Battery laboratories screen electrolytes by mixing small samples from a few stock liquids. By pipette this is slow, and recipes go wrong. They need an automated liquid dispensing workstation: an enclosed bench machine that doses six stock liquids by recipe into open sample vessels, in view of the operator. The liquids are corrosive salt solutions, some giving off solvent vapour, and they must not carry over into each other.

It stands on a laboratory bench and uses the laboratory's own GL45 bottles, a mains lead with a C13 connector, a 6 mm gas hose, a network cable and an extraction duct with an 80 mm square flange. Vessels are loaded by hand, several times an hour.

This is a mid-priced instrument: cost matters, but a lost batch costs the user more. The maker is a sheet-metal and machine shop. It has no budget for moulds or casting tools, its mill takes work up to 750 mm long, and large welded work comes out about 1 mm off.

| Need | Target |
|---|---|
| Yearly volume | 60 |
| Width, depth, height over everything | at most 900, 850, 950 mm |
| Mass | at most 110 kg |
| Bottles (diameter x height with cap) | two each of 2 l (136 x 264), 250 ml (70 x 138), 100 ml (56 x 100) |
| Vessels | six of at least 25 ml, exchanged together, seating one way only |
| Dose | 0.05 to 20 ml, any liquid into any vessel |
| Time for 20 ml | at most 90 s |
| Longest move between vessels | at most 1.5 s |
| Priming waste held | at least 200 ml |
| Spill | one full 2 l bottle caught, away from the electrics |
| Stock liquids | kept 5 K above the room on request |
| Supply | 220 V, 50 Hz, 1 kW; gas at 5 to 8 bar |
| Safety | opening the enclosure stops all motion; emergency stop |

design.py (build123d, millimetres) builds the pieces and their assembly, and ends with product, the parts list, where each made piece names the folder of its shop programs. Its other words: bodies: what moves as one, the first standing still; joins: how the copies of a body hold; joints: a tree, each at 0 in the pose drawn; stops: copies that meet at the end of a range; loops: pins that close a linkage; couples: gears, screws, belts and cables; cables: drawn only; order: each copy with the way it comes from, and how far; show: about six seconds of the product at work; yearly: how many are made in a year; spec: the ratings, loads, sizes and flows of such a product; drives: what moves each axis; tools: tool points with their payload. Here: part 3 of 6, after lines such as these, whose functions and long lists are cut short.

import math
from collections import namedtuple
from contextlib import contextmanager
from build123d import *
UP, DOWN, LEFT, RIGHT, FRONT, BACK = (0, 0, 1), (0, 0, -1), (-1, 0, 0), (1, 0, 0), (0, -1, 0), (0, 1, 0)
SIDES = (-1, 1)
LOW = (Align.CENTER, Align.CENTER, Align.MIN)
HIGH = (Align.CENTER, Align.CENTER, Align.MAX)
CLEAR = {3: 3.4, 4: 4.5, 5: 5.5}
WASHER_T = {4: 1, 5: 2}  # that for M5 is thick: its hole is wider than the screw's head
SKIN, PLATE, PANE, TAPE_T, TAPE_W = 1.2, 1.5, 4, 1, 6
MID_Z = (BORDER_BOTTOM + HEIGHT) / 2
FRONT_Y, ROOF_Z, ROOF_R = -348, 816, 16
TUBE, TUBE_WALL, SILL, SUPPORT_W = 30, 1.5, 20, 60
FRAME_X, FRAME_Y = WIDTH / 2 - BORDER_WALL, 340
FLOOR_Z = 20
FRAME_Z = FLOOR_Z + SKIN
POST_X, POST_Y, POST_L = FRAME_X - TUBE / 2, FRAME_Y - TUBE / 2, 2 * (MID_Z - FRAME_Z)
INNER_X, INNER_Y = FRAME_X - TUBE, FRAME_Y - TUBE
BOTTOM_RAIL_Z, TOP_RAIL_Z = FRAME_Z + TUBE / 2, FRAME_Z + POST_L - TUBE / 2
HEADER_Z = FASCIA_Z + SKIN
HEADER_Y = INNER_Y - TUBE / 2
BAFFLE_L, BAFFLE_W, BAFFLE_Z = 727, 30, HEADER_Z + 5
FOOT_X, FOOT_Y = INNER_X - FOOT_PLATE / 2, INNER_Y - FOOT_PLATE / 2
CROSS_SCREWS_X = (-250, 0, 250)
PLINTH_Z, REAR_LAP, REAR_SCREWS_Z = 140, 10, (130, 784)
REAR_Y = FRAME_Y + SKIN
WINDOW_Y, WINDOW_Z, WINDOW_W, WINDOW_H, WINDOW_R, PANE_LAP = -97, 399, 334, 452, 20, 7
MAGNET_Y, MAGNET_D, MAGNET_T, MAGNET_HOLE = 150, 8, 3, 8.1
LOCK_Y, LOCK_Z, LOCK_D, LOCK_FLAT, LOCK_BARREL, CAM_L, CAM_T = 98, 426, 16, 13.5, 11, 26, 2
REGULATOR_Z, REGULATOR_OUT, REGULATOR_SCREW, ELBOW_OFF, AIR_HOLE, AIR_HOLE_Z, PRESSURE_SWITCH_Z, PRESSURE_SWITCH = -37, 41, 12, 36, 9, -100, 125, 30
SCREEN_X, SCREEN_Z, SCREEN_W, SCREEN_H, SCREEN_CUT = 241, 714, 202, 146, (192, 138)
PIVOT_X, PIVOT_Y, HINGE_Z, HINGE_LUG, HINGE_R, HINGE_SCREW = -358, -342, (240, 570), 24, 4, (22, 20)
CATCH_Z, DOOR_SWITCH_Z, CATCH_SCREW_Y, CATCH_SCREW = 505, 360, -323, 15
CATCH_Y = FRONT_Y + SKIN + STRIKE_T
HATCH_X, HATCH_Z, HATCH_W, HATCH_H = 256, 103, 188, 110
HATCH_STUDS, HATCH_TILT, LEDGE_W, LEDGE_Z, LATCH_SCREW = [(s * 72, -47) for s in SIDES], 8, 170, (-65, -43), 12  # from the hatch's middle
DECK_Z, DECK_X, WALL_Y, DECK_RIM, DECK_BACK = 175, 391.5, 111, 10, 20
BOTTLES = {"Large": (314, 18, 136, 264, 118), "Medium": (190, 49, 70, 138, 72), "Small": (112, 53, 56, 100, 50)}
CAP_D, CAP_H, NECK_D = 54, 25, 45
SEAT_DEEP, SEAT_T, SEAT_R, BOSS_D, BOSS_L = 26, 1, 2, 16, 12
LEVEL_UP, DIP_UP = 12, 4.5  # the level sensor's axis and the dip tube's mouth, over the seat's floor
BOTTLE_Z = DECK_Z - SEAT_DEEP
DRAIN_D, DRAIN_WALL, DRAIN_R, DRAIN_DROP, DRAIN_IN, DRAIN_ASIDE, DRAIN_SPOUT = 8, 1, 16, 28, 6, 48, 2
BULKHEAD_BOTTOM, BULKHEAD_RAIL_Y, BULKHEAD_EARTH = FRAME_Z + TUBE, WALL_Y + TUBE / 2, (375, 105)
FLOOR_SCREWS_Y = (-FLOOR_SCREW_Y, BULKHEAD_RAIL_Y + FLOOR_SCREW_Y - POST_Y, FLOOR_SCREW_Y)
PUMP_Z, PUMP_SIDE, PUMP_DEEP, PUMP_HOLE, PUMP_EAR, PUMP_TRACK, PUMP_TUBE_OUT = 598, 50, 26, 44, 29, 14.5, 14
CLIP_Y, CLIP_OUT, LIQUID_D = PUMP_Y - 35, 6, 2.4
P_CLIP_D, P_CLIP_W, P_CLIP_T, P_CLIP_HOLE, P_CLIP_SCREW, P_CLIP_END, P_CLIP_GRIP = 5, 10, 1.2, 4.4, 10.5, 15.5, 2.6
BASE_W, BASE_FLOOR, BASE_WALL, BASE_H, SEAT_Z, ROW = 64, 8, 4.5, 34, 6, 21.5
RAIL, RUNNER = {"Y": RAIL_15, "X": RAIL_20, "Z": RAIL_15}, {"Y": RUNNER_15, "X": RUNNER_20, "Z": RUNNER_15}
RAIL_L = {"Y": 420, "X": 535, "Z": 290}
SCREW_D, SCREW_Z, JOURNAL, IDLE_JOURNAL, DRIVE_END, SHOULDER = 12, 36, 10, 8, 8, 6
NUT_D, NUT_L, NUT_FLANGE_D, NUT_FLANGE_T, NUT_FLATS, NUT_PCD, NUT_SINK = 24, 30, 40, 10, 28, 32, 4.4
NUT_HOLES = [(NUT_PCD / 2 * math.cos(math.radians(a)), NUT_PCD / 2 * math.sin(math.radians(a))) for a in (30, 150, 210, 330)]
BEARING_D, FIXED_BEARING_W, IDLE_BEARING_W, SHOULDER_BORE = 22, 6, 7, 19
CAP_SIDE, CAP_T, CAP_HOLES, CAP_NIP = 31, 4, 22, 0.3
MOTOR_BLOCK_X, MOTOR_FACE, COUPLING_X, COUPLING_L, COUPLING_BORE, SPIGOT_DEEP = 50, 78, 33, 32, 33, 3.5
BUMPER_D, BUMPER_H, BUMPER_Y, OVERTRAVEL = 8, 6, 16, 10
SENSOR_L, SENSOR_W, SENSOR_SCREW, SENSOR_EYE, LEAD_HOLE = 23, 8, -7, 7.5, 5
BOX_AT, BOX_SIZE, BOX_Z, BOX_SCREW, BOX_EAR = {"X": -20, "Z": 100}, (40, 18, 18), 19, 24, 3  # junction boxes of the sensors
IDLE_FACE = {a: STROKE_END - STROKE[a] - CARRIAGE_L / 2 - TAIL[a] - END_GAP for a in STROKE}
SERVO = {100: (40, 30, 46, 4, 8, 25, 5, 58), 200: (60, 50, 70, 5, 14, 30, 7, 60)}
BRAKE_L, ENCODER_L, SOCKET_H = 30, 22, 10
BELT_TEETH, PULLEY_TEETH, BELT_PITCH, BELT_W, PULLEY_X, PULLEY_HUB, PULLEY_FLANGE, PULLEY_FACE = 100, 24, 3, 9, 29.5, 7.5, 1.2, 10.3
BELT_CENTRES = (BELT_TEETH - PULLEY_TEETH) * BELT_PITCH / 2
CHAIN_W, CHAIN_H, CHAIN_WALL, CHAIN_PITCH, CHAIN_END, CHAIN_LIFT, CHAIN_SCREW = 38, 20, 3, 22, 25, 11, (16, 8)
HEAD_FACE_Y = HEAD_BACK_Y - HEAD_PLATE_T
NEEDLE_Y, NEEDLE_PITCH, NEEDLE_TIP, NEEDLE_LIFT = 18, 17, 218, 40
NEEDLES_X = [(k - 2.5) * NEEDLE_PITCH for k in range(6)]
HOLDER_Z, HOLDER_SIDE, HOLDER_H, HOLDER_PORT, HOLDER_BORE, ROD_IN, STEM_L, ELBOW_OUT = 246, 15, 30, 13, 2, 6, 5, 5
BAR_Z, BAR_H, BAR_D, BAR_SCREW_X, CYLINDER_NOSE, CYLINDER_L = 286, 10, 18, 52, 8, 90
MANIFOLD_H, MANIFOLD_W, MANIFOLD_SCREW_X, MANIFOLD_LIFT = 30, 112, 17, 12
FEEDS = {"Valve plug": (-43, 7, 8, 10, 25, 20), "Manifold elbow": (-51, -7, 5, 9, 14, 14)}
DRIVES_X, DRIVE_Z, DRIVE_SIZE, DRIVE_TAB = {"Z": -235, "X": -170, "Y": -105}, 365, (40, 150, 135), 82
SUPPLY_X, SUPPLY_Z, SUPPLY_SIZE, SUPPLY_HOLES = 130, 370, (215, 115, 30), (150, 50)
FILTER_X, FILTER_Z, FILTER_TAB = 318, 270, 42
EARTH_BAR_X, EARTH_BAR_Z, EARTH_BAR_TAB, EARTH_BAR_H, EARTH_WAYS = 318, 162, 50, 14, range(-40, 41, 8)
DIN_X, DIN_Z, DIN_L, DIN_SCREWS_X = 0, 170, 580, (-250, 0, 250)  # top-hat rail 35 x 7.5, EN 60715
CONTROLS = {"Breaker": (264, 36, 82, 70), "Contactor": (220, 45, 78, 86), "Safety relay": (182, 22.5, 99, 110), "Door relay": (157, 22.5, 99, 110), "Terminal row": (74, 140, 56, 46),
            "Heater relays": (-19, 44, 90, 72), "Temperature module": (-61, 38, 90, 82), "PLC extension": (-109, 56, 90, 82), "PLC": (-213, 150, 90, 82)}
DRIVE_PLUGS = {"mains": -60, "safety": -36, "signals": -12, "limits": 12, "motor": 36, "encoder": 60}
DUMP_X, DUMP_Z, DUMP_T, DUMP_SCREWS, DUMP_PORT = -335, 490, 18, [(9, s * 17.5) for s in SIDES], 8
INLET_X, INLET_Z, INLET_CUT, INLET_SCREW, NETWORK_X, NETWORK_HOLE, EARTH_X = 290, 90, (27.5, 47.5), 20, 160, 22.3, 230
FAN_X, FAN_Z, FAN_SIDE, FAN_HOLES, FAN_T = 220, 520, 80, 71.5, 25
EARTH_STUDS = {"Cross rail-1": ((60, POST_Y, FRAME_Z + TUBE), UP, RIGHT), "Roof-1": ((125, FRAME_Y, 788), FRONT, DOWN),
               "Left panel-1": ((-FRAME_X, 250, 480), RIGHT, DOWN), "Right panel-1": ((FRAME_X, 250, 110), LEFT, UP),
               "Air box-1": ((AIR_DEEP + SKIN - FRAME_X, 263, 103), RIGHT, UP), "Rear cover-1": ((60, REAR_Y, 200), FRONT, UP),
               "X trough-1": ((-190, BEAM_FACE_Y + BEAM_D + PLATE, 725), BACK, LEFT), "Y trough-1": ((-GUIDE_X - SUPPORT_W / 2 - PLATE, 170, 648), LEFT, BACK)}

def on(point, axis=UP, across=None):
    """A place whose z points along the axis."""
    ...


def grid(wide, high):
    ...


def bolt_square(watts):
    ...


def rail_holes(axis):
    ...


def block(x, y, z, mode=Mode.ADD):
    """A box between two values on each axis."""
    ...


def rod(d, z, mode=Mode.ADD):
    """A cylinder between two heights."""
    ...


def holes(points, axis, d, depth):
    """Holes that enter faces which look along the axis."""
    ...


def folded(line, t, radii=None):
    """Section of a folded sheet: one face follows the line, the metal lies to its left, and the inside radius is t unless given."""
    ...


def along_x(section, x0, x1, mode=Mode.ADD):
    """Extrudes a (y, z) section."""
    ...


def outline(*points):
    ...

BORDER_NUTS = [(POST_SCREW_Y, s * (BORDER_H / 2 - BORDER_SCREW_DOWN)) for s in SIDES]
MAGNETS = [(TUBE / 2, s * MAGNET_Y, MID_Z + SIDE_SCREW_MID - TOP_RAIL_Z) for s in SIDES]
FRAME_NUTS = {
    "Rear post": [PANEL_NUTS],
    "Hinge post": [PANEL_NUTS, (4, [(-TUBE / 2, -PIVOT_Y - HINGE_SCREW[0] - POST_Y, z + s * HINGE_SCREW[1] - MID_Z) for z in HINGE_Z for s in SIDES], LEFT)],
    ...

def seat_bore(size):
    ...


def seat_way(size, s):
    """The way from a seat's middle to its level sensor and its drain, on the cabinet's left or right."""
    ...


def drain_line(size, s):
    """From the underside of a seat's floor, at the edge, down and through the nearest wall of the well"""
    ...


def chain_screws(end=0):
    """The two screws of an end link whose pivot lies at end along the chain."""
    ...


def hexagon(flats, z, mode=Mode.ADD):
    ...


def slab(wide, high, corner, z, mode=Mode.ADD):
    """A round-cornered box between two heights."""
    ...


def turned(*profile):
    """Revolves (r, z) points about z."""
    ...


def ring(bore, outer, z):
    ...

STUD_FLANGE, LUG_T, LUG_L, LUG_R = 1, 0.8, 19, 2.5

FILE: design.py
# ---------------------------------------------------------------- bought: motion

def rail_section(rail, play):
    w, waist, groove = rail.wide / 2 + play, rail.waist / 2 + play, 2 * rail.high / 3
    side = [(w, 0), (w, groove + waist - w + play), (waist, groove), (w, groove + w - waist - play), (w, rail.high + play)]
    return outline(*side, *[(-y, z) for y, z in side[::-1]])


def make_rail(axis):
    size = RAIL[axis]
    with BuildPart() as rail:
        along_x(rail_section(size, 0), -RAIL_L[axis] / 2, RAIL_L[axis] / 2)
        holes([(x, 0, size.high) for x in rail_holes(axis)], UP, size.hole, size.high)
        holes([(x, 0, size.high) for x in rail_holes(axis)], UP, size.head, size.sink)
    return rail.part


def make_runner(axis):
    """The rail's ball block, with a wiper at each end."""
    size = RUNNER[axis]
    with BuildPart() as runner:
        block((-size.body / 2, size.body / 2), (-size.wide / 2, size.wide / 2), (size.gap, size.top))
        block((-size.long / 2, size.long / 2), (0.5 - size.wide / 2, size.wide / 2 - 0.5), (size.gap, size.top - 0.5))
        along_x(rail_section(RAIL[axis], 0.03), -size.long, size.long, Mode.SUBTRACT)
        holes([(x, y, size.top) for x, y in grid(*size.holes)], UP, size.screw, size.thread)
    return runner.part


IDLE_SHOULDER, CLIP_T, CLIP_GROOVE, LOCK_NUT_L, JOURNAL_END, SCREW_END = 2, 0.8, 7.6, 10, 29, 47


def idle_bearing_at(axis):
    return IDLE_FACE[axis] - IDLE_SHOULDER - IDLE_BEARING_W


def make_ball_screw(axis):
    """z runs toward the motor from the fixed block's face."""
    idle = idle_bearing_at(axis)
    with BuildPart() as screw:
        rod(IDLE_JOURNAL, (idle - 3, SCREW_END))
        rod(JOURNAL, (0, JOURNAL_END))
        rod(SCREW_D, (idle + IDLE_BEARING_W, SHOULDER))
        chamfer(screw.edges().group_by(Axis.Z)[0] + screw.edges().group_by(Axis.Z)[-1], 0.5)
        add(ring(CLIP_GROOVE, SCREW_D, (idle - CLIP_T - 0.1, idle)), mode=Mode.SUBTRACT)
    return screw.part


def make_ball_nut():
    """Its flange seats on z = 0."""
    with BuildPart() as nut:
        rod(NUT_FLANGE_D, (0, NUT_FLANGE_T))
        block((-NUT_FLANGE_D, NUT_FLANGE_D), (-NUT_FLATS / 2, NUT_FLATS / 2), (0, NUT_FLANGE_T), Mode.INTERSECT)
        rod(NUT_D - 0.04, (-NUT_L, 0))
        rod(SCREW_D + 0.1, (-NUT_L, NUT_FLANGE_T), Mode.SUBTRACT)
        holes([(x, y, NUT_FLANGE_T) for x, y in NUT_HOLES], UP, CLEAR[4], NUT_FLANGE_T)
        holes([(x, y, NUT_FLANGE_T) for x, y in NUT_HOLES], UP, 7.5, NUT_SINK)
    return nut.part


def make_inner_ring(bore, outer, wide):
    return ring(bore, outer, (0, wide))


def make_outer_ring(inner, wide):
    """With the balls and seals."""
    r, seal = BEARING_D / 2, BEARING_D / 2 - 1.6
    return turned((inner / 2 + 0.03, 0.3), (seal, 0.3), (seal, 0), (r, 0), (r, wide), (seal, wide), (seal, wide - 0.3), (inner / 2 + 0.03, wide - 0.3))


def make_lock_nut():
    with BuildPart() as nut:
        rod(13.8, (0, LOCK_NUT_L))
        hexagon(14, (CAP_T + 0.5, LOCK_NUT_L))
        rod(JOURNAL, (0, LOCK_NUT_L), Mode.SUBTRACT)
    return nut.part


def make_circlip():
    with BuildPart() as clip:
        with BuildSketch():
            with Locations((0, 0.3)):
                Circle(5)
            with Locations((0, -4.6)):
                RectangleRounded(6.6, 4, 1)
            Circle(CLIP_GROOVE / 2, mode=Mode.SUBTRACT)
            Rectangle(1.8, 10, align=(Align.CENTER, Align.MAX), mode=Mode.SUBTRACT)
            with Locations((-2.1, -5.3), (2.1, -5.3)):
                Circle(0.6, mode=Mode.SUBTRACT)
        extrude(amount=CLIP_T)
    return clip.part


def make_bumper():
    with BuildPart() as bumper:
        rod(BUMPER_D, (0, BUMPER_H))
        fillet(bumper.edges().group_by(Axis.Z)[-1], 1.5)
    return bumper.part


def make_axis_sensor():
    with BuildPart() as sensor:
        Box(SENSOR_L, SENSOR_W, SENSOR_W, align=LOW)
        holes([(SENSOR_SCREW, 0, SENSOR_W)], UP, CLEAR[3], SENSOR_W)
        holes([(SENSOR_SCREW, 0, SENSOR_W)], UP, 6, 3)
    return sensor.part


def make_sensor_box():
    """Seats on z = 0; the sensors' leads enter its -x end, and its trunk plugs into its top."""
    long, wide, high = BOX_SIZE
    with BuildPart() as box:
        slab(long, wide, 2, (0, high))
        slab(2 * BOX_SCREW + 8, 8, 3, (0, BOX_EAR))
        holes([(s * BOX_SCREW, 0, BOX_EAR) for s in SIDES], UP, CLEAR[3], BOX_EAR)
        holes([(0, 0, high)], UP, 8, 2)
    return box.part


def make_coupling(outer, motor_shaft):
    """Two clamp hubs with a disc pack between them; their clamp screws are not drawn"""
    hub = 13
    with BuildPart() as coupling:
        rod(outer - 6, (0, COUPLING_L))
        for z in (0, COUPLING_L - hub):
            rod(outer, (z, z + hub))
            block((0, outer), (-0.6, 0.6), (z, z + hub), Mode.SUBTRACT)
            holes([(outer / 2 - 4.5, outer / 2, z + hub / 2)], BACK, 5.5, outer / 2 - 5)
        rod(DRIVE_END, (0, COUPLING_L), Mode.SUBTRACT)
        rod(motor_shaft, (SCREW_END - COUPLING_X + 0.5, COUPLING_L), Mode.SUBTRACT)
    return coupling.part


def servo_length(watts, brake=False):
    return SERVO[watts][7] + BRAKE_L * brake


def socket_at(watts, brake=False):
    """How far behind the flange's face the power socket and the encoder socket stand."""
    return servo_length(watts, brake) - 12, servo_length(watts, brake) + ENCODER_L / 2

def make_servo(watts, brake=False):
    """The flange's face lies on z = 0; the sockets look toward +y."""
    side, spigot, _, screw, shaft, _, flange, _ = SERVO[watts]
    long, corners = servo_length(watts, brake), grid(bolt_square(watts), bolt_square(watts))
    with BuildPart() as case:
        slab(side, side, 3, (-long, 0))
        for x, y in corners:
            with Locations((1.25 * x, 1.25 * y, -flange)):
                Box(0.5 * abs(x) + 2 * screw, 0.5 * abs(y) + 2 * screw, long, align=HIGH, mode=Mode.SUBTRACT)
        holes([(x, y, 0) for x, y in corners], UP, CLEAR[screw], flange)
        rod(spigot - 0.04, (0, 2.5))
        rod(side - 6, (-long - ENCODER_L, -long))
        fillet(case.edges().group_by(Axis.Z)[0], 3)
        for z in socket_at(watts, brake):
            block((-8, 8), (side / 2 - 6, side / 2 + SOCKET_H), (-z - 7, 7 - z))
        rod(shaft + 0.06, (-40, 2.5), Mode.SUBTRACT)
        rod(side / 2 + 0.6, (-32.1, -9.9), Mode.SUBTRACT)
    return case.part


def make_servo_rotor(watts):
    side, *_, shaft, out, _, _ = SERVO[watts]
    with BuildPart() as rotor:
        rod(shaft, (-39, out))
        chamfer(rotor.edges().group_by(Axis.Z)[-1], 0.5)
        rod(side / 2, (-32, -10))
    return rotor.part


PULLEY_OD, GROOVE_DEEP, GROOVE_W, PULLEY_L, BELT_BACK, BELT_LAND = 22.16, 1.28, 2, 20.2, 0.8, 0.39


def make_pulley():
    with BuildPart() as pulley:
        with BuildSketch(Plane.XY.offset(PULLEY_HUB + PULLEY_FLANGE)):
            Circle(PULLEY_OD / 2)
            with PolarLocations(PULLEY_OD / 2, PULLEY_TEETH):
                SlotOverall(2 * GROOVE_DEEP, GROOVE_W, mode=Mode.SUBTRACT)
        extrude(amount=PULLEY_FACE)
        rod(16, (0, PULLEY_HUB))
        rod(26, (PULLEY_HUB, PULLEY_HUB + PULLEY_FLANGE))
        rod(26, (PULLEY_L - PULLEY_FLANGE, PULLEY_L))
        rod(DRIVE_END, (0, PULLEY_L), Mode.SUBTRACT)
        holes([(8, 0, PULLEY_HUB / 2)], RIGHT, 4, 8)
    return pulley.part


def make_set_screw():
    with BuildPart() as screw:
        rod(4, (-4, 0))
        chamfer(screw.edges().group_by(Axis.Z)[0], 0.48)
        hexagon(2, (-1.6, 0), Mode.SUBTRACT)
    return screw.part


def make_belt():
    """Lies round two pulleys, at the origin and along x."""
    r, run = PULLEY_TEETH * BELT_PITCH / (2 * math.pi), BELT_CENTRES

    def at(s, h):
        lap, s = divmod(s % (BELT_TEETH * BELT_PITCH), run + math.pi * r)
        turn = max(s - run, 0) / r
        x, y = min(s, run) + (r + h) * math.sin(turn), (r + h) * math.cos(turn)
        return (run - x, -y) if lap else (x, y)

    tooth = [(-1.5, 0), (-0.9, 0), (-0.65, 0.8), (-0.3, 1.1), (0.3, 1.1), (0.65, 0.8), (0.9, 0)]
    with BuildPart() as belt:
        with BuildSketch():
            with Locations((run / 2, 0)):
                SlotCenterToCenter(run, 2 * (r + BELT_BACK))
            Polygon(*[at(k * BELT_PITCH + s, 0.03 - BELT_LAND - h) for k in range(BELT_TEETH) for s, h in tooth][::-1], align=None, mode=Mode.SUBTRACT)
        extrude(amount=BELT_W / 2, both=True)
    return belt.part


CHAIN_BAR, CHAIN_PIN, CHAIN_NOSE, END_FLOOR = 2.5, 5, 6, 3.5 - CHAIN_LIFT


def chain_sides(start, end, pin_at=None, eye_at=None):
    """Both side plates of a link: an inner disc with a pin at one pivot, an outer disc with an eye at the other."""
    outer, seam, inner = CHAIN_W / 2, (CHAIN_W - CHAIN_WALL) / 2, CHAIN_W / 2 - CHAIN_WALL
    with BuildPart(mode=Mode.PRIVATE) as sides:
        for s in SIDES:
            block((start, end), (s * inner, s * outer), (-CHAIN_H / 2, CHAIN_H / 2))
            if pin_at is not None:
                with Locations(on((pin_at, 0, 0), (0, s, 0))):
                    rod(CHAIN_H + 0.4, (seam - 0.1, outer), Mode.SUBTRACT)
                    rod(CHAIN_H, (inner, seam - 0.1))
                    rod(CHAIN_PIN, (inner, outer))
            if eye_at is not None:
                with Locations(on((eye_at, 0, 0), (0, s, 0))):
                    rod(CHAIN_H + 0.4, (inner, seam), Mode.SUBTRACT)
                    rod(CHAIN_H, (seam, outer))
                    rod(CHAIN_PIN + 0.3, (inner, outer), Mode.SUBTRACT)
    return sides.part


def make_chain_link():
    inner = CHAIN_W / 2 - CHAIN_WALL
    with BuildPart() as link:
        add(chain_sides(CHAIN_NOSE, CHAIN_PITCH - CHAIN_NOSE, 0, CHAIN_PITCH))
        for s in SIDES:
            block((CHAIN_NOSE + 1, CHAIN_PITCH - CHAIN_NOSE - 1), (-inner, inner), (s * CHAIN_H / 2, s * (CHAIN_H / 2 - CHAIN_BAR)))
    return link.part


TONGUE_W, TONGUE_L, TONGUE_Z, TIE_TOP = 24, 8, (-8.5, -6.5), 6


def make_cable_tie(low=TONGUE_Z[0], high=TIE_TOP):
    half = TONGUE_W / 2
    with BuildPart() as tie:
        block((-1.25, 1.25), (-half - 1, half + 1), (low - 1, high + 1))
        block((-2.2, 2.2), (half, half + 4), (high - 4, high))
        block((-3, 3), (-half, half), (low, high), Mode.SUBTRACT)
    return tie.part


def make_chain_end(**pivot):
    """Its pivot lies at the origin and its floor below it; the cables are tied to its tongue."""
    with BuildPart() as link:
        add(chain_sides(-CHAIN_END, -CHAIN_NOSE, **pivot))
        block((-CHAIN_END, -CHAIN_H / 2), (-CHAIN_W / 2, CHAIN_W / 2), (-CHAIN_LIFT, END_FLOOR))
        block((-CHAIN_END - TONGUE_L, 3 - CHAIN_END), (-TONGUE_W / 2, TONGUE_W / 2), TONGUE_Z)
        with Locations(*[(x, y, END_FLOOR) for x, y in chain_screws()]):
            CounterSinkHole(CLEAR[3] / 2, 3.36, counter_sink_angle=90)
    return link.part


# ---------------------------------------------------------------- bought: liquid and air

CYLINDER_D, CYLINDER_BORE, PISTON_L, ROD_FLATS, ROD_THREAD = 12, 10, 6, 4.5, 10
ROD_END = HOLDER_Z + HOLDER_H - ROD_IN - BAR_Z - BAR_H
PISTON_Z = 30 + NEEDLE_LIFT


def make_cylinder():
    """Its shoulder lies on z = 0, with the threaded nose below and an M5 port on top."""
    with BuildPart() as barrel:
        rod(CYLINDER_D, (0, CYLINDER_L))
        hexagon(CYLINDER_D, (0, 6))
        rod(CYLINDER_NOSE, (-BAR_H, 0))
        rod(CYLINDER_BORE, (PISTON_Z - NEEDLE_LIFT, PISTON_Z + PISTON_L), Mode.SUBTRACT)
        hexagon(ROD_FLATS + 0.06, (-BAR_H, PISTON_Z), Mode.SUBTRACT)
        rod(2, (PISTON_Z, CYLINDER_L), Mode.SUBTRACT)
        holes([(0, 0, CYLINDER_L)], UP, 5, STEM_L + 1)
    return barrel.part


def make_piston():
    with BuildPart() as piston:
        rod(CYLINDER_BORE - 0.06, (PISTON_Z, PISTON_Z + PISTON_L))
        hexagon(ROD_FLATS, (ROD_END + ROD_THREAD, PISTON_Z))
        rod(4, (ROD_END, 0))
    return piston.part


THROTTLE_H, PUSH_IN, REED_L, REED_T = 20, 9, 20, 4


def make_throttle():
    """Its M5 stem points to -z; the screw at its front sets the needle's speed both ways."""
    with BuildPart() as throttle:
        rod(5, (-STEM_L, 0))
        hexagon(8, (0, 3))
        rod(9, (3, THROTTLE_H))
        with Locations(on((0, 0, 7), FRONT)):
            rod(5, (0, 8))
        holes([(0, 0, THROTTLE_H)], UP, 4, PUSH_IN)
        rod(2, (-STEM_L, THROTTLE_H), Mode.SUBTRACT)
    return throttle.part


def make_reed_switch():
    """Its band lies round the cylinder on z = 0."""
    with BuildPart() as switch:
        add(ring(CYLINDER_D, CYLINDER_D + 2, (-3, 3)))
        block((-2.5, 2.5), (-CYLINDER_D / 2, -CYLINDER_D / 2 - REED_T), (-REED_L / 2, REED_L / 2))
    return switch.part


def make_feed(name):
    """An angled fitting or plug, whose thread points to -z and whose leg to +x."""
    *_, size, d, out, leg = FEEDS[name]
    with BuildPart() as feed:
        rod(size, (-STEM_L, 0))
        rod(d, (0, out + d / 2 + 1))
        with Locations(on((0, 0, out), RIGHT)):
            Cylinder(d / 2 - 0.5, leg, align=LOW)
        holes([(leg, 0, out)], RIGHT, 4, PUSH_IN)
        if name == "Manifold elbow":
            holes([(leg, 0, out)], RIGHT, 2, leg)
            rod(2.4, (-STEM_L, out + 1), Mode.SUBTRACT)
    return feed.part


MANIFOLD_T = 20


def make_manifold():
    """Six valves on one base, which seats on z = 0; the outlets look down, and the air inlet and the socket lie in its back."""
    half = MANIFOLD_H / 2
    with BuildPart() as manifold:
        block((-MANIFOLD_W / 2, MANIFOLD_W / 2), (-half, half), (0, 13))
        for x in NEEDLES_X:
            block((x - 5, x + 5), (2 - half, half), (13, MANIFOLD_T))
        holes([(s * MANIFOLD_SCREW_X, 0, 13) for s in SIDES], UP, CLEAR[3], 13)
        holes([(x, -half, HEAD_FACE_Y - NEEDLE_Y) for x in NEEDLES_X], FRONT, 4, PUSH_IN)
        for x, y, size, *_ in FEEDS.values():
            holes([(x, y, 0)], DOWN, size, STEM_L + 1)
    return manifold.part


PORT_DEEP, UNION_L = 5, 14


def make_union():
    """Its barb points to +z, into the pump's tube; below, a ferrule nut grips the line."""
    with BuildPart() as union:
        add(turned((0, 5), (0.45, 5), (0.7, 3), (0.55, 3), (0.55, 0), (0, 0)))
        hexagon(6, (-6, 0))
        rod(6, (-UNION_L, -6))
        holes([(0, 0, -UNION_L)], DOWN, LIQUID_D, PORT_DEEP)
        rod(0.6, (-UNION_L, 5), Mode.SUBTRACT)
    return union.part


def make_elbow():
    """Its M5 stem points to -z and its swivelling ferrule port to +y; the gasket under its hexagon is not drawn"""
    with BuildPart() as elbow:
        rod(5, (-STEM_L, 0))
        hexagon(8, (0, 2))
        rod(6.5, (2, ELBOW_OUT + 3))
        with Locations(on((0, 0, ELBOW_OUT), BACK)):
            Cylinder(2.5, 9, align=LOW)
        holes([(0, 9, ELBOW_OUT)], BACK, LIQUID_D, PORT_DEEP)
        holes([(0, 9, ELBOW_OUT)], BACK, 1.2, 9)
        rod(1.6, (-STEM_L, ELBOW_OUT + 0.8), Mode.SUBTRACT)
    return elbow.part


HUB_L = 16


def make_needle_hub():
    """Luer hub and M5 adapter in one, without the adapter's gasket"""
    return turned((0.4, -HUB_L), (1.6, -HUB_L), (3, -7), (3.2, -3), (4, -3), (4, 0), (2.5, 0), (2.5, STEM_L), (1, STEM_L), (1, -10), (0.4, -10))


def make_needle():
    return ring(0.5, 0.8, (NEEDLE_TIP - HOLDER_Z, -10))


PUMP_TUBE_D, PUMP_LEG, PUMP_EAR_T, PUMP_MOTOR, PUMP_MOTOR_L = 4, 32, 3, 42, 40


def make_pump_tube(d=PUMP_TUBE_D, bore=0.8):
    with BuildPart(mode=Mode.PRIVATE) as hose:
        with BuildLine(Plane.XY.offset(PUMP_TUBE_OUT)) as track:
            Line((-PUMP_TRACK, -PUMP_LEG), (-PUMP_TRACK, 0))
            ThreePointArc((-PUMP_TRACK, 0), (0, PUMP_TRACK), (PUMP_TRACK, 0))
            Line((PUMP_TRACK, 0), (PUMP_TRACK, -PUMP_LEG))
        with BuildSketch(Plane((-PUMP_TRACK, -PUMP_LEG, PUMP_TUBE_OUT), z_dir=BACK)):
            Circle(d / 2)
            Circle(bore / 2, mode=Mode.SUBTRACT)
        sweep(path=track.wire())
    return hose.part


def make_pump_head():
    """Seats on z = 0, with an ear above and below and the tube's ends at the bottom."""
    with BuildPart() as head:
        slab(PUMP_SIDE, PUMP_SIDE, 5, (0, PUMP_DEEP))
        slab(14, 2 * PUMP_EAR + 9, 4, (0, PUMP_EAR_T))
        rod(2 * PUMP_TRACK + PUMP_TUBE_D + 0.2, (5, PUMP_DEEP - 3), Mode.SUBTRACT)
        rod(2 * PUMP_TRACK - PUMP_TUBE_D + 1, (5, PUMP_DEEP), Mode.SUBTRACT)
        rod(5.06, (0, 5), Mode.SUBTRACT)
        holes([(s * PUMP_TRACK, -PUMP_SIDE / 2, PUMP_TUBE_OUT) for s in SIDES], FRONT, PUMP_TUBE_D, PUMP_SIDE / 2)
        holes([(0, s * PUMP_EAR, PUMP_EAR_T) for s in SIDES], UP, CLEAR[3], PUMP_EAR_T)
    return head.part


def make_pump_motor():
    with BuildPart() as motor:
        Box(PUMP_MOTOR, PUMP_MOTOR, PUMP_MOTOR_L, align=HIGH)
        chamfer(motor.edges().filter_by(Axis.Z), 4.5)
        rod(5.06, (-30, 0), Mode.SUBTRACT)
        rod(22.6, (-25.1, -7.9), Mode.SUBTRACT)
    return motor.part


def make_pump_rotor():
    """Four rollers between two cheeks, on the motor's shaft."""
    reach, roller = PUMP_TRACK - PUMP_TUBE_D / 2 - 0.05, 7
    with BuildPart() as rotor:
        rod(5, (-29, PUMP_DEEP - 1))
        rod(22, (-25, -8))
        rod(2 * reach - 1, (6, 9))
        rod(2 * reach - 1, (PUMP_DEEP - 7, PUMP_DEEP - 2))
        with PolarLocations(reach - roller / 2, 4):
            rod(roller, (9, PUMP_DEEP - 7))
    return rotor.part


def make_tube_clip():
    with BuildPart() as clip:
        slab(16, 12, 2, (0, 1.5))
        block((-3, 3), (-3.5, 3.5), (1.5, CLIP_OUT + 3))
        holes([(3, 0, CLIP_OUT)], RIGHT, LIQUID_D, 6)
    return clip.part


P_CLIP_UP = P_CLIP_D / 2 + P_CLIP_T


def make_p_clip():
    """Its lower leg lies on z = 0 with the screw at +x, and three tubes run through it along y"""
    with BuildPart() as clip:
        with BuildSketch(Plane.XZ):
            with Locations((0, P_CLIP_UP)):
                Circle(P_CLIP_UP)
            Rectangle(P_CLIP_END, P_CLIP_GRIP, align=(Align.MIN, Align.MIN))
            with Locations((0, P_CLIP_UP)):
                Circle(P_CLIP_D / 2, mode=Mode.SUBTRACT)
            with Locations((0, P_CLIP_T)):
                Rectangle(P_CLIP_END, P_CLIP_GRIP - 2 * P_CLIP_T, align=(Align.MIN, Align.MIN), mode=Mode.SUBTRACT)
        extrude(amount=P_CLIP_W / 2, both=True)
        fillet(clip.edges().filter_by(Axis.Z).group_by(Axis.X)[-1], 0.4 * P_CLIP_W)
        holes([(P_CLIP_SCREW, 0, P_CLIP_GRIP)], UP, P_CLIP_HOLE, P_CLIP_GRIP)
    return clip.part


def make_feed_clip():
    """Holds the valve cable and the air tube above their loop"""
    outs = [-x - BASE_W / 2 for x, *_ in FEEDS.values()]
    with BuildPart() as clip:
        slab(25, 12, 2, (0, 1.5))
        block((-5, 5), (-3.5, 3.5), (1.5, max(outs) + 4))
        holes([(5, 0, z) for z in outs], RIGHT, 4, 10)
    return clip.part


CAP_TOP, NECK_L = 3, 30


def make_bottle(size):
    _, _, d, high, shoulder = BOTTLES[size]
    lip, wall = high - CAP_TOP, 2.5

    def section(inset):
        r, neck = d / 2 - inset, NECK_D / 2 - inset
        with BuildSketch(mode=Mode.PRIVATE) as half:
            Polygon((0, inset), (r, inset), (r, shoulder - inset / 2), (neck, lip - NECK_L - inset / 2), (neck, lip), (0, lip), align=None)
            for corner, radius in (((r, inset), d / 10 - inset + 2), ((r, shoulder), d / 2.2 - inset), ((neck, lip - NECK_L), d / 6 + inset)):
                fillet(half.vertices().sort_by_distance((*corner, 0))[0], radius)
        return Plane.XZ * half.sketch

    with BuildPart() as bottle:
        revolve(section(0), Axis.Z)
        revolve(section(wall), Axis.Z, mode=Mode.SUBTRACT)
    return bottle.part


def make_bottle_cap():
    """Seats on the bottle's lip at z = 0; one port takes the dip tube and one vents."""
    with BuildPart() as cap:
        rod(CAP_D, (CAP_TOP - CAP_H, CAP_TOP))
        fillet(cap.edges().group_by(Axis.Z)[-1], 2)
        with Locations((0, 0, CAP_TOP + 4 - CAP_H)):
            with PolarLocations(CAP_D / 2 + 0.4, 24):
                Cylinder(1.4, CAP_H, align=LOW, mode=Mode.SUBTRACT)
        rod(NECK_D, (CAP_TOP - CAP_H, 0), Mode.SUBTRACT)
        holes([(0, 0, CAP_TOP)], UP, LIQUID_D + 0.2, CAP_TOP)
        holes([(10, 0, CAP_TOP)], UP, 1, CAP_TOP)
    return cap.part


HEATER_D, HEATER_BORE, HEATER_T, HEATER_GAP, LEVEL_D, LEVEL_L, PROBE_L, PROBE_TIP = 52, 30, 1.5, 12, 12, 40, 30, (5, 0.5)


def make_heater():
    """A ring that is open toward +x, for the drain"""
    with BuildPart() as heater:
        add(ring(HEATER_BORE, HEATER_D, (0, HEATER_T)))
        block((0, HEATER_D), (-HEATER_GAP / 2, HEATER_GAP / 2), (0, HEATER_T), Mode.SUBTRACT)
    return heater.part


def make_temperature_sensor():
    """Its sprung tip, on z = 0, is pushed in 1.5 by the bottle's base; the PTFE case keeps the warm floor's heat from it"""
    with BuildPart() as probe:
        rod(LEVEL_D, (PROBE_TIP[1], PROBE_L))
        chamfer(probe.edges().group_by(Axis.Z)[-1], 1)
        rod(PROBE_TIP[0], (0, PROBE_TIP[1]))
    return probe.part


def make_level_sensor():
    """Its face lies on z = 0"""
    with BuildPart() as sensor:
        rod(LEVEL_D, (0, LEVEL_L))
        chamfer(sensor.edges().group_by(Axis.Z)[-1], 1)
    return sensor.part


def make_sensor_socket():
    return ring(LEVEL_D, BOSS_D - 0.1, (0, BOSS_L))


REGULATOR_SIDE, ELBOW_LEG = 40, 22


def make_regulator_body():
    """Its ports lie on y through the origin, and its bracket reaches along +x."""
    half = REGULATOR_SIDE / 2
    with BuildPart() as body:
        slab(REGULATOR_SIDE, REGULATOR_SIDE, 4, (-21, 16))
        block((0, REGULATOR_OUT), (-half + 2, half - 2), (-8, 8))
        holes([(REGULATOR_OUT, s * REGULATOR_SCREW, 0) for s in SIDES], RIGHT, 4, 10)
        for s in SIDES:
            holes([(0, s * half, 0)], (0, s, 0), 13, 9)  # G1/4
        holes([(0, half, 0)], BACK, 5, REGULATOR_SIDE)
        holes([(0, 0, 16)], UP, 30, 6)
        holes([(0, 0, -21)], DOWN, 30, 6)
        holes([(-half, 0, 0)], LEFT, 10, 6)
    return body.part


def make_regulator_knob():
    with BuildPart() as knob:
        add(turned((0, 10.5), (15, 10.5), (15, 16), (19, 16), (19, 34), (17, 37), (17, 45), (13, 45), (13, 48), (15, 48), (14, 75), (12, 77), (0, 77)))
        with Locations((0, 0, 51)):
            with PolarLocations(15.5, 12):
                Cylinder(2, 30, align=LOW, mode=Mode.SUBTRACT)
    return knob.part


def make_regulator_bowl():
    return turned((17, -21), (17, -66), (13, -75), (4, -77), (4, -90), (1.5, -90), (1.5, -74), (12, -72.5), (15, -65.5), (15, -24), (13, -22), (13, -15.5), (15, -15.5), (15, -21))


def make_regulator_gauge():
    with BuildPart() as gauge:
        block((-REGULATOR_SIDE / 2 - 6, -REGULATOR_SIDE / 2), (-14, 14), (-14, 14))
        holes([(-REGULATOR_SIDE / 2 - 6, 0, 0)], LEFT, 24, 1)
        with Locations(on((-REGULATOR_SIDE / 2, 0, 0), RIGHT)):
            rod(10, (0, 5.5))
    return gauge.part


def make_air_elbow():
    """Its G1/4 stem points to -z and its push-in port to +x."""
    out = ELBOW_OFF - REGULATOR_SIDE / 2
    with BuildPart() as elbow:
        rod(13, (-8, 0))
        rod(15, (5, out + 8))
        hexagon(15, (0, 5))
        with Locations(on((0, 0, out), RIGHT)):
            Cylinder(7, ELBOW_LEG, align=LOW)
        holes([(ELBOW_LEG, 0, out)], RIGHT, 6, ELBOW_LEG - 8)
        holes([(ELBOW_LEG, 0, out)], RIGHT, 4, ELBOW_LEG)
        rod(4, (-8, out), Mode.SUBTRACT)
    return elbow.part


def make_pressure_switch():
    with BuildPart() as switch:
        slab(PRESSURE_SWITCH + 6, PRESSURE_SWITCH + 6, 2, (0, 6))
        Box(PRESSURE_SWITCH, PRESSURE_SWITCH, 25, align=HIGH)
        block((-13, 13), (-2, 13), (5.5, 6), Mode.SUBTRACT)
        with Locations(*[(x, -10, 6) for x in (-9, 0, 9)]):
            Cylinder(2.5, 1, align=LOW)
    return switch.part


def make_switch_clip():
    with BuildPart() as clip:
        slab(PRESSURE_SWITCH + 6, PRESSURE_SWITCH + 6, 2, (-SKIN - 8, -SKIN))
        Box(PRESSURE_SWITCH, PRESSURE_SWITCH, 25, align=HIGH, mode=Mode.SUBTRACT)
    return clip.part


def make_dump_valve():
    """Seats on z = 0, with its coil toward +y, its push-in ports on top and its silencer at the side"""
    with BuildPart() as valve:
        block((-13.5, 13.5), (-27, 34), (0, DUMP_T))
        block((-13, 13), (34, 68), (0, DUMP_T))
        with Locations(on((13.5, 0, DUMP_T / 2), RIGHT)):
            rod(12, (0, 16))
        holes([(x, y, DUMP_T) for x, y in DUMP_SCREWS], UP, CLEAR[3], DUMP_T)
        for s, d in zip(SIDES, (6, 4)):
            holes([(0, s * DUMP_PORT, DUMP_T)], UP, d, 10)
    return valve.part


# ---------------------------------------------------------------- bought: cabinet fittings

def make_tape(wide, high, corner):
    """Laid round a window, under the pane's edge"""
    with BuildPart() as tape:
        for lap, mode in ((PANE_LAP, Mode.ADD), (PANE_LAP - TAPE_W, Mode.SUBTRACT)):
            slab(wide + 2 * lap, high + 2 * lap, corner + lap, (0, TAPE_T), mode)
    return tape.part


def make_push_latch():
    """Seats on z = 0, with its screws on y = 0 and its plunger toward +y"""
    tip = SILL / 2 - FRAME_Y - FRONT_Y - SKIN
    with BuildPart() as latch:
        slab(34, 16, 3, (0, 3))
        block((-6, 6), (tip - 54, tip - 4), (0, 12))
        with Locations(on((0, tip, 6), BACK)):
            rod(6.5, (-4, 0))
        holes([(s * LATCH_SCREW, 0, 3) for s in SIDES], UP, CLEAR[3], 3)
    return latch.part


def make_foot_stud():
    return turned((0, -2), (19, -2), (19, 0), (4, 0), (4, 22.2), (3.2, 23), (0, 23))


def make_foot_rubber():
    return turned((0, -FLOOR_Z), (15, -FLOOR_Z), (17, 2 - FLOOR_Z), (20, 0), (19, 0), (19, -2), (0, -2))


HINGE_H, HINGE_PIN = 52, 4


def make_door_leaf():
    """Two knuckles and their pin, welded inside the door."""
    with BuildPart() as leaf:
        rod(HINGE_PIN, (-HINGE_H / 2, HINGE_H / 2))
        for s in SIDES:
            block((-5, 5), (FRONT_Y + SKIN - PIVOT_Y, HINGE_R), (s * (HINGE_LUG / 2 + 0.1), s * HINGE_H / 2))
    return leaf.part


def make_frame_leaf():
    post, lug = -INNER_X - PIVOT_X, (-HINGE_LUG / 2, HINGE_LUG / 2)
    with BuildPart() as leaf:
        rod(2 * HINGE_R, lug)
        block((-HINGE_R, HINGE_R), (0, 20), lug)
        block((post, 0), (14, 20), lug)
        block((post, post + 3), (14, 30), (-HINGE_H / 2, HINGE_H / 2))
        rod(HINGE_PIN + 0.08, lug, Mode.SUBTRACT)
        holes([(post + 3, HINGE_SCREW[0], s * HINGE_SCREW[1]) for s in SIDES], RIGHT, CLEAR[4], 3)
    return leaf.part


def make_catch(gap=0):
    """The magnet catch, or the door switch: it seats on z = 0 and its face lies so far behind y = 0"""
    with BuildPart() as catch:
        block((-20, 20), (2, 14), (0, 3))
        fillet(catch.edges().filter_by(Axis.Z), 3)
        block((-10, 10), (gap, 14), (0, 13))
        holes([(s * CATCH_SCREW, CATCH_SCREW_Y - CATCH_Y, 3) for s in SIDES], UP, CLEAR[3], 3)
    return catch.part


CAM_Z = -LOCK_BARREL - 0.6


def make_lock_body():
    """Its head seats on z = 0; a half ring at its end stops the plug after a quarter turn."""
    with BuildPart() as body:
        rod(LOCK_D, (-LOCK_BARREL, 0))
        block((-LOCK_D, LOCK_D), (-LOCK_FLAT / 2, LOCK_FLAT / 2), (-LOCK_BARREL, 0), Mode.INTERSECT)
        add(turned((0, 0), (10, 0), (10, 1), (8, 2.5), (0, 2.5)))
        rod(10.06, (-LOCK_BARREL, 2.5), Mode.SUBTRACT)
        rod(12.06, (1, 2.5), Mode.SUBTRACT)
        block((-LOCK_D, LOCK_D), (0, LOCK_D), (-LOCK_BARREL, 2 - LOCK_BARREL), Mode.SUBTRACT)
    return body.part


def make_lock_plug():
    """A square end carries the cam."""
    with BuildPart() as plug:
        rod(12, (CAM_Z, 1.9 - LOCK_BARREL))
        block((0, LOCK_D), (0, LOCK_D), (CAM_Z, 0), Mode.INTERSECT)
        rod(10, (CAM_Z, 2.5))
        rod(12, (1.05, 2.5))
        slab(7, 7, 0.5, (CAM_Z - 1, CAM_Z))
        holes([(0, 0, CAM_Z - CAM_T)], DOWN, 3, 6.5)
        block((-0.8, 0.8), (-3.5, 3.5), (-4, 2.5), Mode.SUBTRACT)
    return plug.part


def make_lock_cam():
    with BuildPart() as cam:
        with BuildSketch(Plane.XY.offset(CAM_Z)):
            with Locations((CAM_L / 2 - 3.5, 0)):
                SlotOverall(CAM_L + 7, 14)
        extrude(amount=-CAM_T)
        slab(7.04, 7.04, 0.5, (CAM_Z - 1.1, CAM_Z), Mode.SUBTRACT)
        rod(CLEAR[3], (CAM_Z - CAM_T, CAM_Z), Mode.SUBTRACT)
    return cam.part


def make_grommet(bore, hole, wall, lip):
    r, rim = hole / 2, hole / 2 + 1.4 * lip
    return turned((bore / 2, lip), (rim - 0.3, lip), (rim, 0), (r, 0), (r, -wall), (rim, -wall), (rim - 0.3, -wall - lip), (bore / 2, -wall - lip))


# ---------------------------------------------------------------- bought: controls

SCREEN_T, SCREEN_DEEP, GLASS_H, DISPLAY, SCREEN_CLAMP_X = 6, 30, 104, (155, 88), 60


def make_screen_case():
    wide, high = SCREEN_CUT[0] - 0.6, SCREEN_CUT[1] - 0.6
    with BuildPart() as case:
        slab(SCREEN_W, SCREEN_H, 3, (0, SCREEN_T))
        chamfer(case.edges().group_by(Axis.Z)[-1], 1.5)
        slab(wide, high, 2, (-SCREEN_DEEP, 0))
        block((2 - SCREEN_W / 2, SCREEN_W / 2 - 2), (-GLASS_H / 2, GLASS_H / 2), (SCREEN_T - 1, SCREEN_T), Mode.SUBTRACT)
        for x, y in grid(2 * SCREEN_CLAMP_X, high):
            block((x - 5, x + 5), (y - 3, y + 3), (-16, -12), Mode.SUBTRACT)
    return case.part


def make_screen_glass():
    with BuildPart() as glass:
        block((2 - SCREEN_W / 2, SCREEN_W / 2 - 2), (-GLASS_H / 2, GLASS_H / 2), (SCREEN_T - 1, SCREEN_T))
        slab(*DISPLAY, 1, (0, SCREEN_T), Mode.SUBTRACT)
    return glass.part


def make_display():
    with BuildPart() as display:
        slab(*DISPLAY, 1, (SCREEN_T - 1, SCREEN_T))
    return display.part


def make_screen_clamp():
    """Hooks into the case at y = 0 and bears on the back of the fascia; its jack screw is not drawn"""
    with BuildPart() as clamp:
        block((-6, 6), (0, 8), (-18, -SKIN))
        block((-5, 5), (-3, 0), (-16, -12))
    return clamp.part


def make_button_body():
    with BuildPart() as body:
        add(turned((0, -30), (8.5, -30), (8.5, -16), (9.5, -16), (9.5, 0), (11, 0), (11, 1.2), (10.2, 2), (7.3, 2), (7.3, -1), (0, -1)))
    return body.part


def make_button_cap():
    with BuildPart() as cap:
        rod(14.6, (-1, 5))
        fillet(cap.edges().group_by(Axis.Z)[-1], 1.5)
    return cap.part


def make_stop_body():
    return turned((0, -SKIN - 12), (11, -SKIN - 12), (11, 1), (14.75, 1), (14.75, 9), (13.5, 10), (9, 10), (9, 6), (0, 6))


def make_stop_head():
    with BuildPart() as head:
        rod(30, (16, 30))
        fillet(head.edges().group_by(Axis.Z)[-1], 7)
        rod(18, (6, 16))
    return head.part


def make_stop_ring():
    return ring(22.2, 42, (0, 1))


def make_stop_contacts():
    with BuildPart() as contacts:
        slab(29.5, 29.5, 2, (-19, -SKIN - 7))
        block((-10, 10), (-19, 19), (-47, -19))
        rod(22, (-SKIN - 12, 0), Mode.SUBTRACT)
    return contacts.part


def make_inlet():
    """IEC 60320 C14, with fuse drawer and switch"""
    with BuildPart() as inlet:
        slab(31, 51.5, 2, (0, 3))
        slab(50, 12, 5, (0, 3))
        slab(INLET_CUT[0] - 0.4, INLET_CUT[1] - 0.4, 2, (-24, 0))
        extrude(Pos(0, -13.5, 3) * outline((-12.3, -8.3), (12.3, -8.3), (12.3, 3.3), (7.3, 8.3), (-7.3, 8.3), (-12.3, 3.3)), amount=16.5, dir=DOWN, mode=Mode.SUBTRACT)
        with Locations((-7, -15.5, -14), (7, -15.5, -14), (0, -11.5, -14)):
            Box(2, 4, 15.5, align=LOW)
        block((-12, 12), (-3.5, 4), (3, 3.6))
        block((-9, 9), (8, 20), (3, 6))
        with Locations(*[(s * INLET_SCREW, 0, 3) for s in SIDES]):
            CounterSinkHole(CLEAR[3] / 2, 3.36, counter_sink_angle=90)
    return inlet.part


def make_network_socket():
    with BuildPart() as socket:
        rod(28, (0, 4))
        rod(22, (-28, 0))
        block((-6, 6), (-4, 4), (-10, 4), Mode.SUBTRACT)
    return socket.part


FAN_FLANGE, FAN_HUB = 4, 35


def make_fan_frame():
    with BuildPart() as frame:
        for z in (0, FAN_T - FAN_FLANGE):
            slab(FAN_SIDE, FAN_SIDE, 3.5, (z, z + FAN_FLANGE))
        rod(FAN_SIDE - 0.4, (0, FAN_T))
        rod(FAN_SIDE - 3.6, (0, FAN_T), Mode.SUBTRACT)
        rod(FAN_HUB, (0, 3))
        with PolarLocations(0, 2, angular_range=180):
            Box(FAN_SIDE - 2, 4, 3, align=LOW)
        holes([(x, y, FAN_T) for x, y in grid(FAN_HOLES, FAN_HOLES)], UP, 4.3, FAN_T)
    return frame.part


def make_fan_rotor():
    with BuildPart() as rotor:
        rod(FAN_HUB, (3, FAN_T - 1))
        with PolarLocations(FAN_HUB / 2 + 8, 7):
            with Locations(Location((0, 0, FAN_T / 2 + 1), (40, 0, 0))):
                Box(20, 22, 1)
    return rotor.part


def tabs(wide, at):
    """A unit's base plate, with a screw hole above and below."""
    slab(wide, 2 * at + 12, 3, (0, 2))
    holes([(0, s * at, 2) for s in SIDES], UP, CLEAR[4], 2)


def make_servo_drive():
    wide, high, deep = DRIVE_SIZE
    with BuildPart() as drive:
        tabs(wide, DRIVE_TAB)
        block((-wide / 2, wide / 2), (-high / 2, high / 2), (0, deep))
        with Locations(*[(wide / 2, 0, z) for z in range(12, 80, 8)]):
            Box(16, high, 5, mode=Mode.SUBTRACT)  # cooling fins
        for y in DRIVE_PLUGS.values():
            block((-9, 9), (y - 9, y + 9), (deep, deep + 8))
    return drive.part


def make_power_supply():
    wide, high, deep = SUPPLY_SIZE
    with BuildPart() as supply:
        Box(wide, high, deep, align=LOW)
        block((wide / 2 - 14, wide / 2), (-45, 45), (16, deep), Mode.SUBTRACT)  # terminals
        with Locations((-10, 0, deep)):
            with GridLocations(24, 16, 7, 6):
                Box(18, 5, 2, mode=Mode.SUBTRACT)
        holes([(x, y, 0) for x, y in grid(*SUPPLY_HOLES)], DOWN, 4, 6)
    return supply.part


def make_mains_filter():
    with BuildPart() as case:
        tabs(20, FILTER_TAB)
        slab(50, 2 * FILTER_TAB - 16, 4, (0, 30))
    return case.part


def make_earth_bar():
    with BuildPart() as bar:
        tabs(12, EARTH_BAR_TAB)
        Box(10, 2 * EARTH_BAR_TAB - 10, EARTH_BAR_H, align=LOW)
        holes([(0, y, EARTH_BAR_H) for y in EARTH_WAYS], UP, 4, 8)
    return bar.part


def make_top_hat_rail():
    with BuildPart() as rail:
        along_x(folded([(-17.5, 6.5), (-13.5, 6.5), (-13.5, 0), (13.5, 0), (13.5, 6.5), (17.5, 6.5)], 1, [0.4] * 4), -DIN_L / 2, DIN_L / 2)
        holes([(x - DIN_X, 0, 1) for x in DIN_SCREWS_X], UP, CLEAR[4], 1)
    return rail.part


def make_control(name):
    """A unit that clips on the top-hat rail, with a step for its terminals above and below"""
    _, wide, high, deep = CONTROLS[name]
    with BuildPart() as unit:
        block((-wide / 2, wide / 2), (-high / 2, high / 2), (4, deep - 18))
        block((-wide / 2, wide / 2), (14 - high / 2, high / 2 - 14), (4, deep))
        block((-wide, wide), (-17.5, 17.5), (6.5, 7.5), Mode.SUBTRACT)
        block((-wide, wide), (-15, 15), (0, 7.5), Mode.SUBTRACT)
        with Locations(*[(0, s * (high / 2 - 7), deep - 18) for s in SIDES]):
            with GridLocations(9, 1, int(wide // 10), 1):
                Cylinder(2.5, 4, align=HIGH, mode=Mode.SUBTRACT)
    return unit.part


# ---------------------------------------------------------------- assembly, in the order of work

# Every screw on the slide modules, the gantry and the head goes in with medium thread locker, unless it has a locking nut.
PLACES, BODIES, JOINS, BENCHES = {}, {"cabinet": []}, [], [[]]
HERE = Location()
CLEAR_OF_ALL = 900


def origin(place):
    return [round(v, 3) + 0 for v in place.position]


def by(way, travel, at=HERE):
    """A straight move, along a direction of the place at."""
    return tuple(round(v, 3) + 0 for v in (at * Pos(*(Vector(way) * travel))).position - at.position)


def put(name, places, body="cabinet", joined=None):
    """Notes where copies of a piece stand and what they move with, and gives their names; joined is (how, host or hosts)."""
    known = PLACES.setdefault(name, [])
    copies = [f"{name}-{len(known) + k + 1}" for k in range(len(places))]
    known += places
    BODIES.setdefault(body, []).extend(copies)
    if joined:
        join(joined[0], copies, joined[1])
    return copies


def join(how, copies, hosts):
    JOINS.extend([copy, hosts[k * len(hosts) // len(copies)], how] for k, copy in enumerate(copies))


def step(copies, *moves):
    """The copies come in along the moves, which are given from their place outward."""
    BENCHES[-1].append({"put": list(copies), **({"path": list(moves)} if moves else {})})
    return copies


def fit(name, places, *moves, body="cabinet", joined=None):
    return step(put(name, places, body, joined), *moves)


def unit(place, parts, *moves, joined=None):
    """A bought unit, whose parts are names or (name, body); the first one is joined."""
    parts = [(p, "cabinet") if isinstance(p, str) else p for p in parts]
    return step([put(name, [place], body, None if k else joined)[0] for k, (name, body) in enumerate(parts)], *moves)


def fasten(name, points, axis, *then, at=HERE, body="cabinet", out=CLEAR_OF_ALL, joined=None):
    """Screws, nuts or studs that look along the axis; they go out along it, and then along further moves."""
    return fit(name, [at * on(p, axis) for p in points], by(axis, out, at), *then, body=body, joined=joined)


@contextmanager
def bench(name, *moves):
    """What is built aside first."""
    BENCHES.append([])
    yield
    steps = BENCHES.pop()
    BENCHES[0].append({"group": name, "steps": steps})
    step(["@" + name], *moves)


def away(way):
    return by(way, CLEAR_OF_ALL)


def side_of(s):
    return (s, 0, 0)


LUGS = {}  # where the lug of each earthed piece lies


def fit_lug(host, at, *moves, body="cabinet"):
    """A toothed washer, the lug of an earth lead, and a nut of its own."""
    for k, name in enumerate(("Earth lock washer", "Earth lug", "Nut M4")):
        fit(name, [at * Pos(0, 0, k * LUG_T)], *moves, body=body)
    LUGS[host] = PLACES["Earth lug"][-1]

def earth(host, *then, body="cabinet"):
    """A stud that is welded on and masked before coating, with its lug."""
    foot, axis, across = EARTH_STUDS[host[0]]
    moves = by(axis, 20 if then else CLEAR_OF_ALL), *then
    fit("Weld stud M4x8", [on(foot, axis)], *moves, body=body, joined=("weld", host))
    fit_lug(host[0], on(foot, axis, across) * Pos(0, 0, STUD_FLANGE), *moves, body=body)


def weld_frame():
    bottom = fit("Bottom rail", [on((POST_X, 0, BOTTOM_RAIL_Z), UP, RIGHT)])
    posts = fit("Rear post", [on((POST_X, POST_Y, MID_Z), UP, RIGHT)], away(BACK), joined=("weld", bottom))
    posts += fit("Catch post", [on((POST_X, -POST_Y, MID_Z), DOWN, RIGHT)], away(FRONT), joined=("weld", bottom))
    cross = fit("Cross rail", [on((0, s * POST_Y, BOTTOM_RAIL_Z), UP, side_of(s)) for s in (1, -1)], away(LEFT), joined=("weld", posts))
    posts += fit("Rear post", [on((-POST_X, POST_Y, MID_Z), DOWN, LEFT)], away(LEFT), joined=("weld", cross[:1]))
    posts += fit("Hinge post", [on((-POST_X, -POST_Y, MID_Z), UP, LEFT)], away(LEFT), joined=("weld", cross[1:]))
    bottom += fit("Bottom rail", [on((-POST_X, 0, BOTTOM_RAIL_Z), UP, LEFT)], away(LEFT))
    join("weld", posts[2:], bottom[1:])
    join("weld", 2 * fit("Bulkhead rail", [Pos(0, BULKHEAD_RAIL_Y, BOTTOM_RAIL_Z)], away(UP)), bottom)
    headers = fit("Header", [Pos(0, s * HEADER_Y, HEADER_Z + TUBE / 2) for s in (1, -1)], away(UP))
    join("weld", posts, 2 * headers)
    fit("Bay baffle", [Pos(0, INNER_Y + BAFFLE_W / 2, BAFFLE_Z)], away(BACK), joined=("weld", headers[:1]))
    join("weld", posts, fit("Top rail", [on((s * POST_X, 0, TOP_RAIL_Z), UP, side_of(s)) for s in (1, -1)], away(UP)))
    join("weld", posts[1::2], fit("Sill", [Pos(0, SILL / 2 - FRAME_Y, DECK_Z - PLATE - SILL / 2)], away(FRONT)))
    plates = fit("Foot plate", [Pos(x, y, FRAME_Z) for x, y in grid(2 * FOOT_X, 2 * FOOT_Y)], away(DOWN), joined=("weld", bottom[::-1]))
    join("weld", plates, 2 * cross[::-1])
    for name in ("Rear post", "Hinge post", "Catch post"):
        for k, at in enumerate(PLACES[name], 1):
            for y, z in BORDER_NUTS:
                fit("Weld nut M4", [at * on((TUBE / 2 - TUBE_WALL, y, z), LEFT, UP)], by(UP, z, at), joined=("weld", [f"{name}-{k}"]))
    earth(cross[:1], away(BACK))


def set_rivet_nuts(*tubes):
    """In the tubes named, or in all of the frame; the first row of holes is spare in the rear header and the right support."""
    for copy in tubes or [f"{name}-{k + 1}" for name in FRAME_NUTS for k in range(len(PLACES.get(name, ())))]:
        name, k = copy.split("-")
        for d, points, axis in FRAME_NUTS[name][copy in ("Header-1", "Guide support-2"):]:
            fasten(f"Rivet nut M{d}", points, axis, away(FRONT), at=PLACES[name][int(k) - 1], out=70, joined=("crimp", [copy]))


def fasten_floating(screw, points, axis, *then, out=CLEAR_OF_ALL):
    """Screws with large washers, over floating holes."""
    d = int(screw.split()[-1][1])
    fasten(f"Large washer M{d}", points, axis, *then, out=out)
    fasten(screw, [Vector(p) + Vector(axis) * WASHER_T[d] for p in points], axis, *then, out=out)


def fit_keepers():
    for k, at in enumerate(PLACES["Top rail"], 1):
        fasten("Panel magnet", [(x - MAGNET_T, y, z) for x, y, z in MAGNETS], RIGHT, at=at, joined=("glue", [f"Top rail-{k}"]))
    latch = on((-HATCH_X, SILL / 2 - FRAME_Y, DECK_Z - PLATE - SILL), DOWN, RIGHT)
    fit("Push latch", [latch], away(FRONT))
    fasten("Button screw M3x10", [(s * LATCH_SCREW, 0, 3) for s in SIDES], UP, away(FRONT), at=latch, out=20)


def fit_floor():
    with bench("floor", away(BACK)):
        floor = fit("Floor", [Pos(0, 0, FLOOR_Z)])
        fasten("Clinch nut M4", [(x, FRAME_Y, REAR_SCREWS_Z[0]) for x in CROSS_SCREWS_X], FRONT, joined=("press", floor))
        fasten("Clinch nut M3", [(INLET_X + s * INLET_SCREW, FRAME_Y, INLET_Z) for s in SIDES], FRONT, joined=("press", floor))
        fit("Mains inlet", [on((INLET_X, REAR_Y, INLET_Z), BACK, LEFT)], away(BACK))
        fasten("Countersunk screw M3x8", [(INLET_X + s * INLET_SCREW, REAR_Y + 3, INLET_Z) for s in SIDES], BACK)
        fit("Network socket", [on((NETWORK_X, REAR_Y, INLET_Z), BACK, LEFT)], away(BACK))
        fasten("Panel nut M22", [(NETWORK_X, FRAME_Y, INLET_Z)], FRONT)
        fit("Earth stud", [on((EARTH_X, REAR_Y, INLET_Z), FRONT)], away(BACK), joined=("press", floor))
        fit_lug("Mains inlet-1", on((EARTH_X, FRAME_Y, INLET_Z), FRONT, RIGHT), away(FRONT))
        fit_lug(floor[0], on((EARTH_X, FRAME_Y - 2 * LUG_T - 3.2, INLET_Z), FRONT, UP), away(FRONT))
    fasten("Button screw M4x10", [(x, y, FLOOR_Z) for y in FLOOR_SCREWS_Y[1:] for x in CROSS_SCREWS_X], DOWN)
    for x, y in grid(2 * FOOT_X, 2 * FOOT_Y):
        unit(Pos(x, y, FLOOR_Z), ["Foot stud", "Foot rubber"], away(DOWN))


SOURCES = [(size, s * BOTTLES[size][0], BOTTLES[size][1]) for s, order in ((-1, 1), (1, -1)) for size in list(BOTTLES)[::order]]


def seat_at(size, x, y):
    return on((x, y, BOTTLE_Z), UP, seat_way(size, math.copysign(1, x)))


def level_sensor_at(*source):
    """Its face stands just off the bottle's side, over the dip tube's mouth."""
    return seat_at(*source) * on((seat_bore(source[0]) / 2 - 0.5, 0, LEVEL_UP), RIGHT, BACK)


def fit_drain(size, s, well):
    top, *_, bend, spout = drain_line(size, s)
    name = f"{'Left' if s < 0 else 'Right'} medium drain" if size == "Medium" else f"{size} drain"
    return fit(name, [on(top, UP, side_of(s if size == "Large" else 1))], by((bend - spout).normalized(), DRAIN_D), away(DOWN), joined=("weld", well))
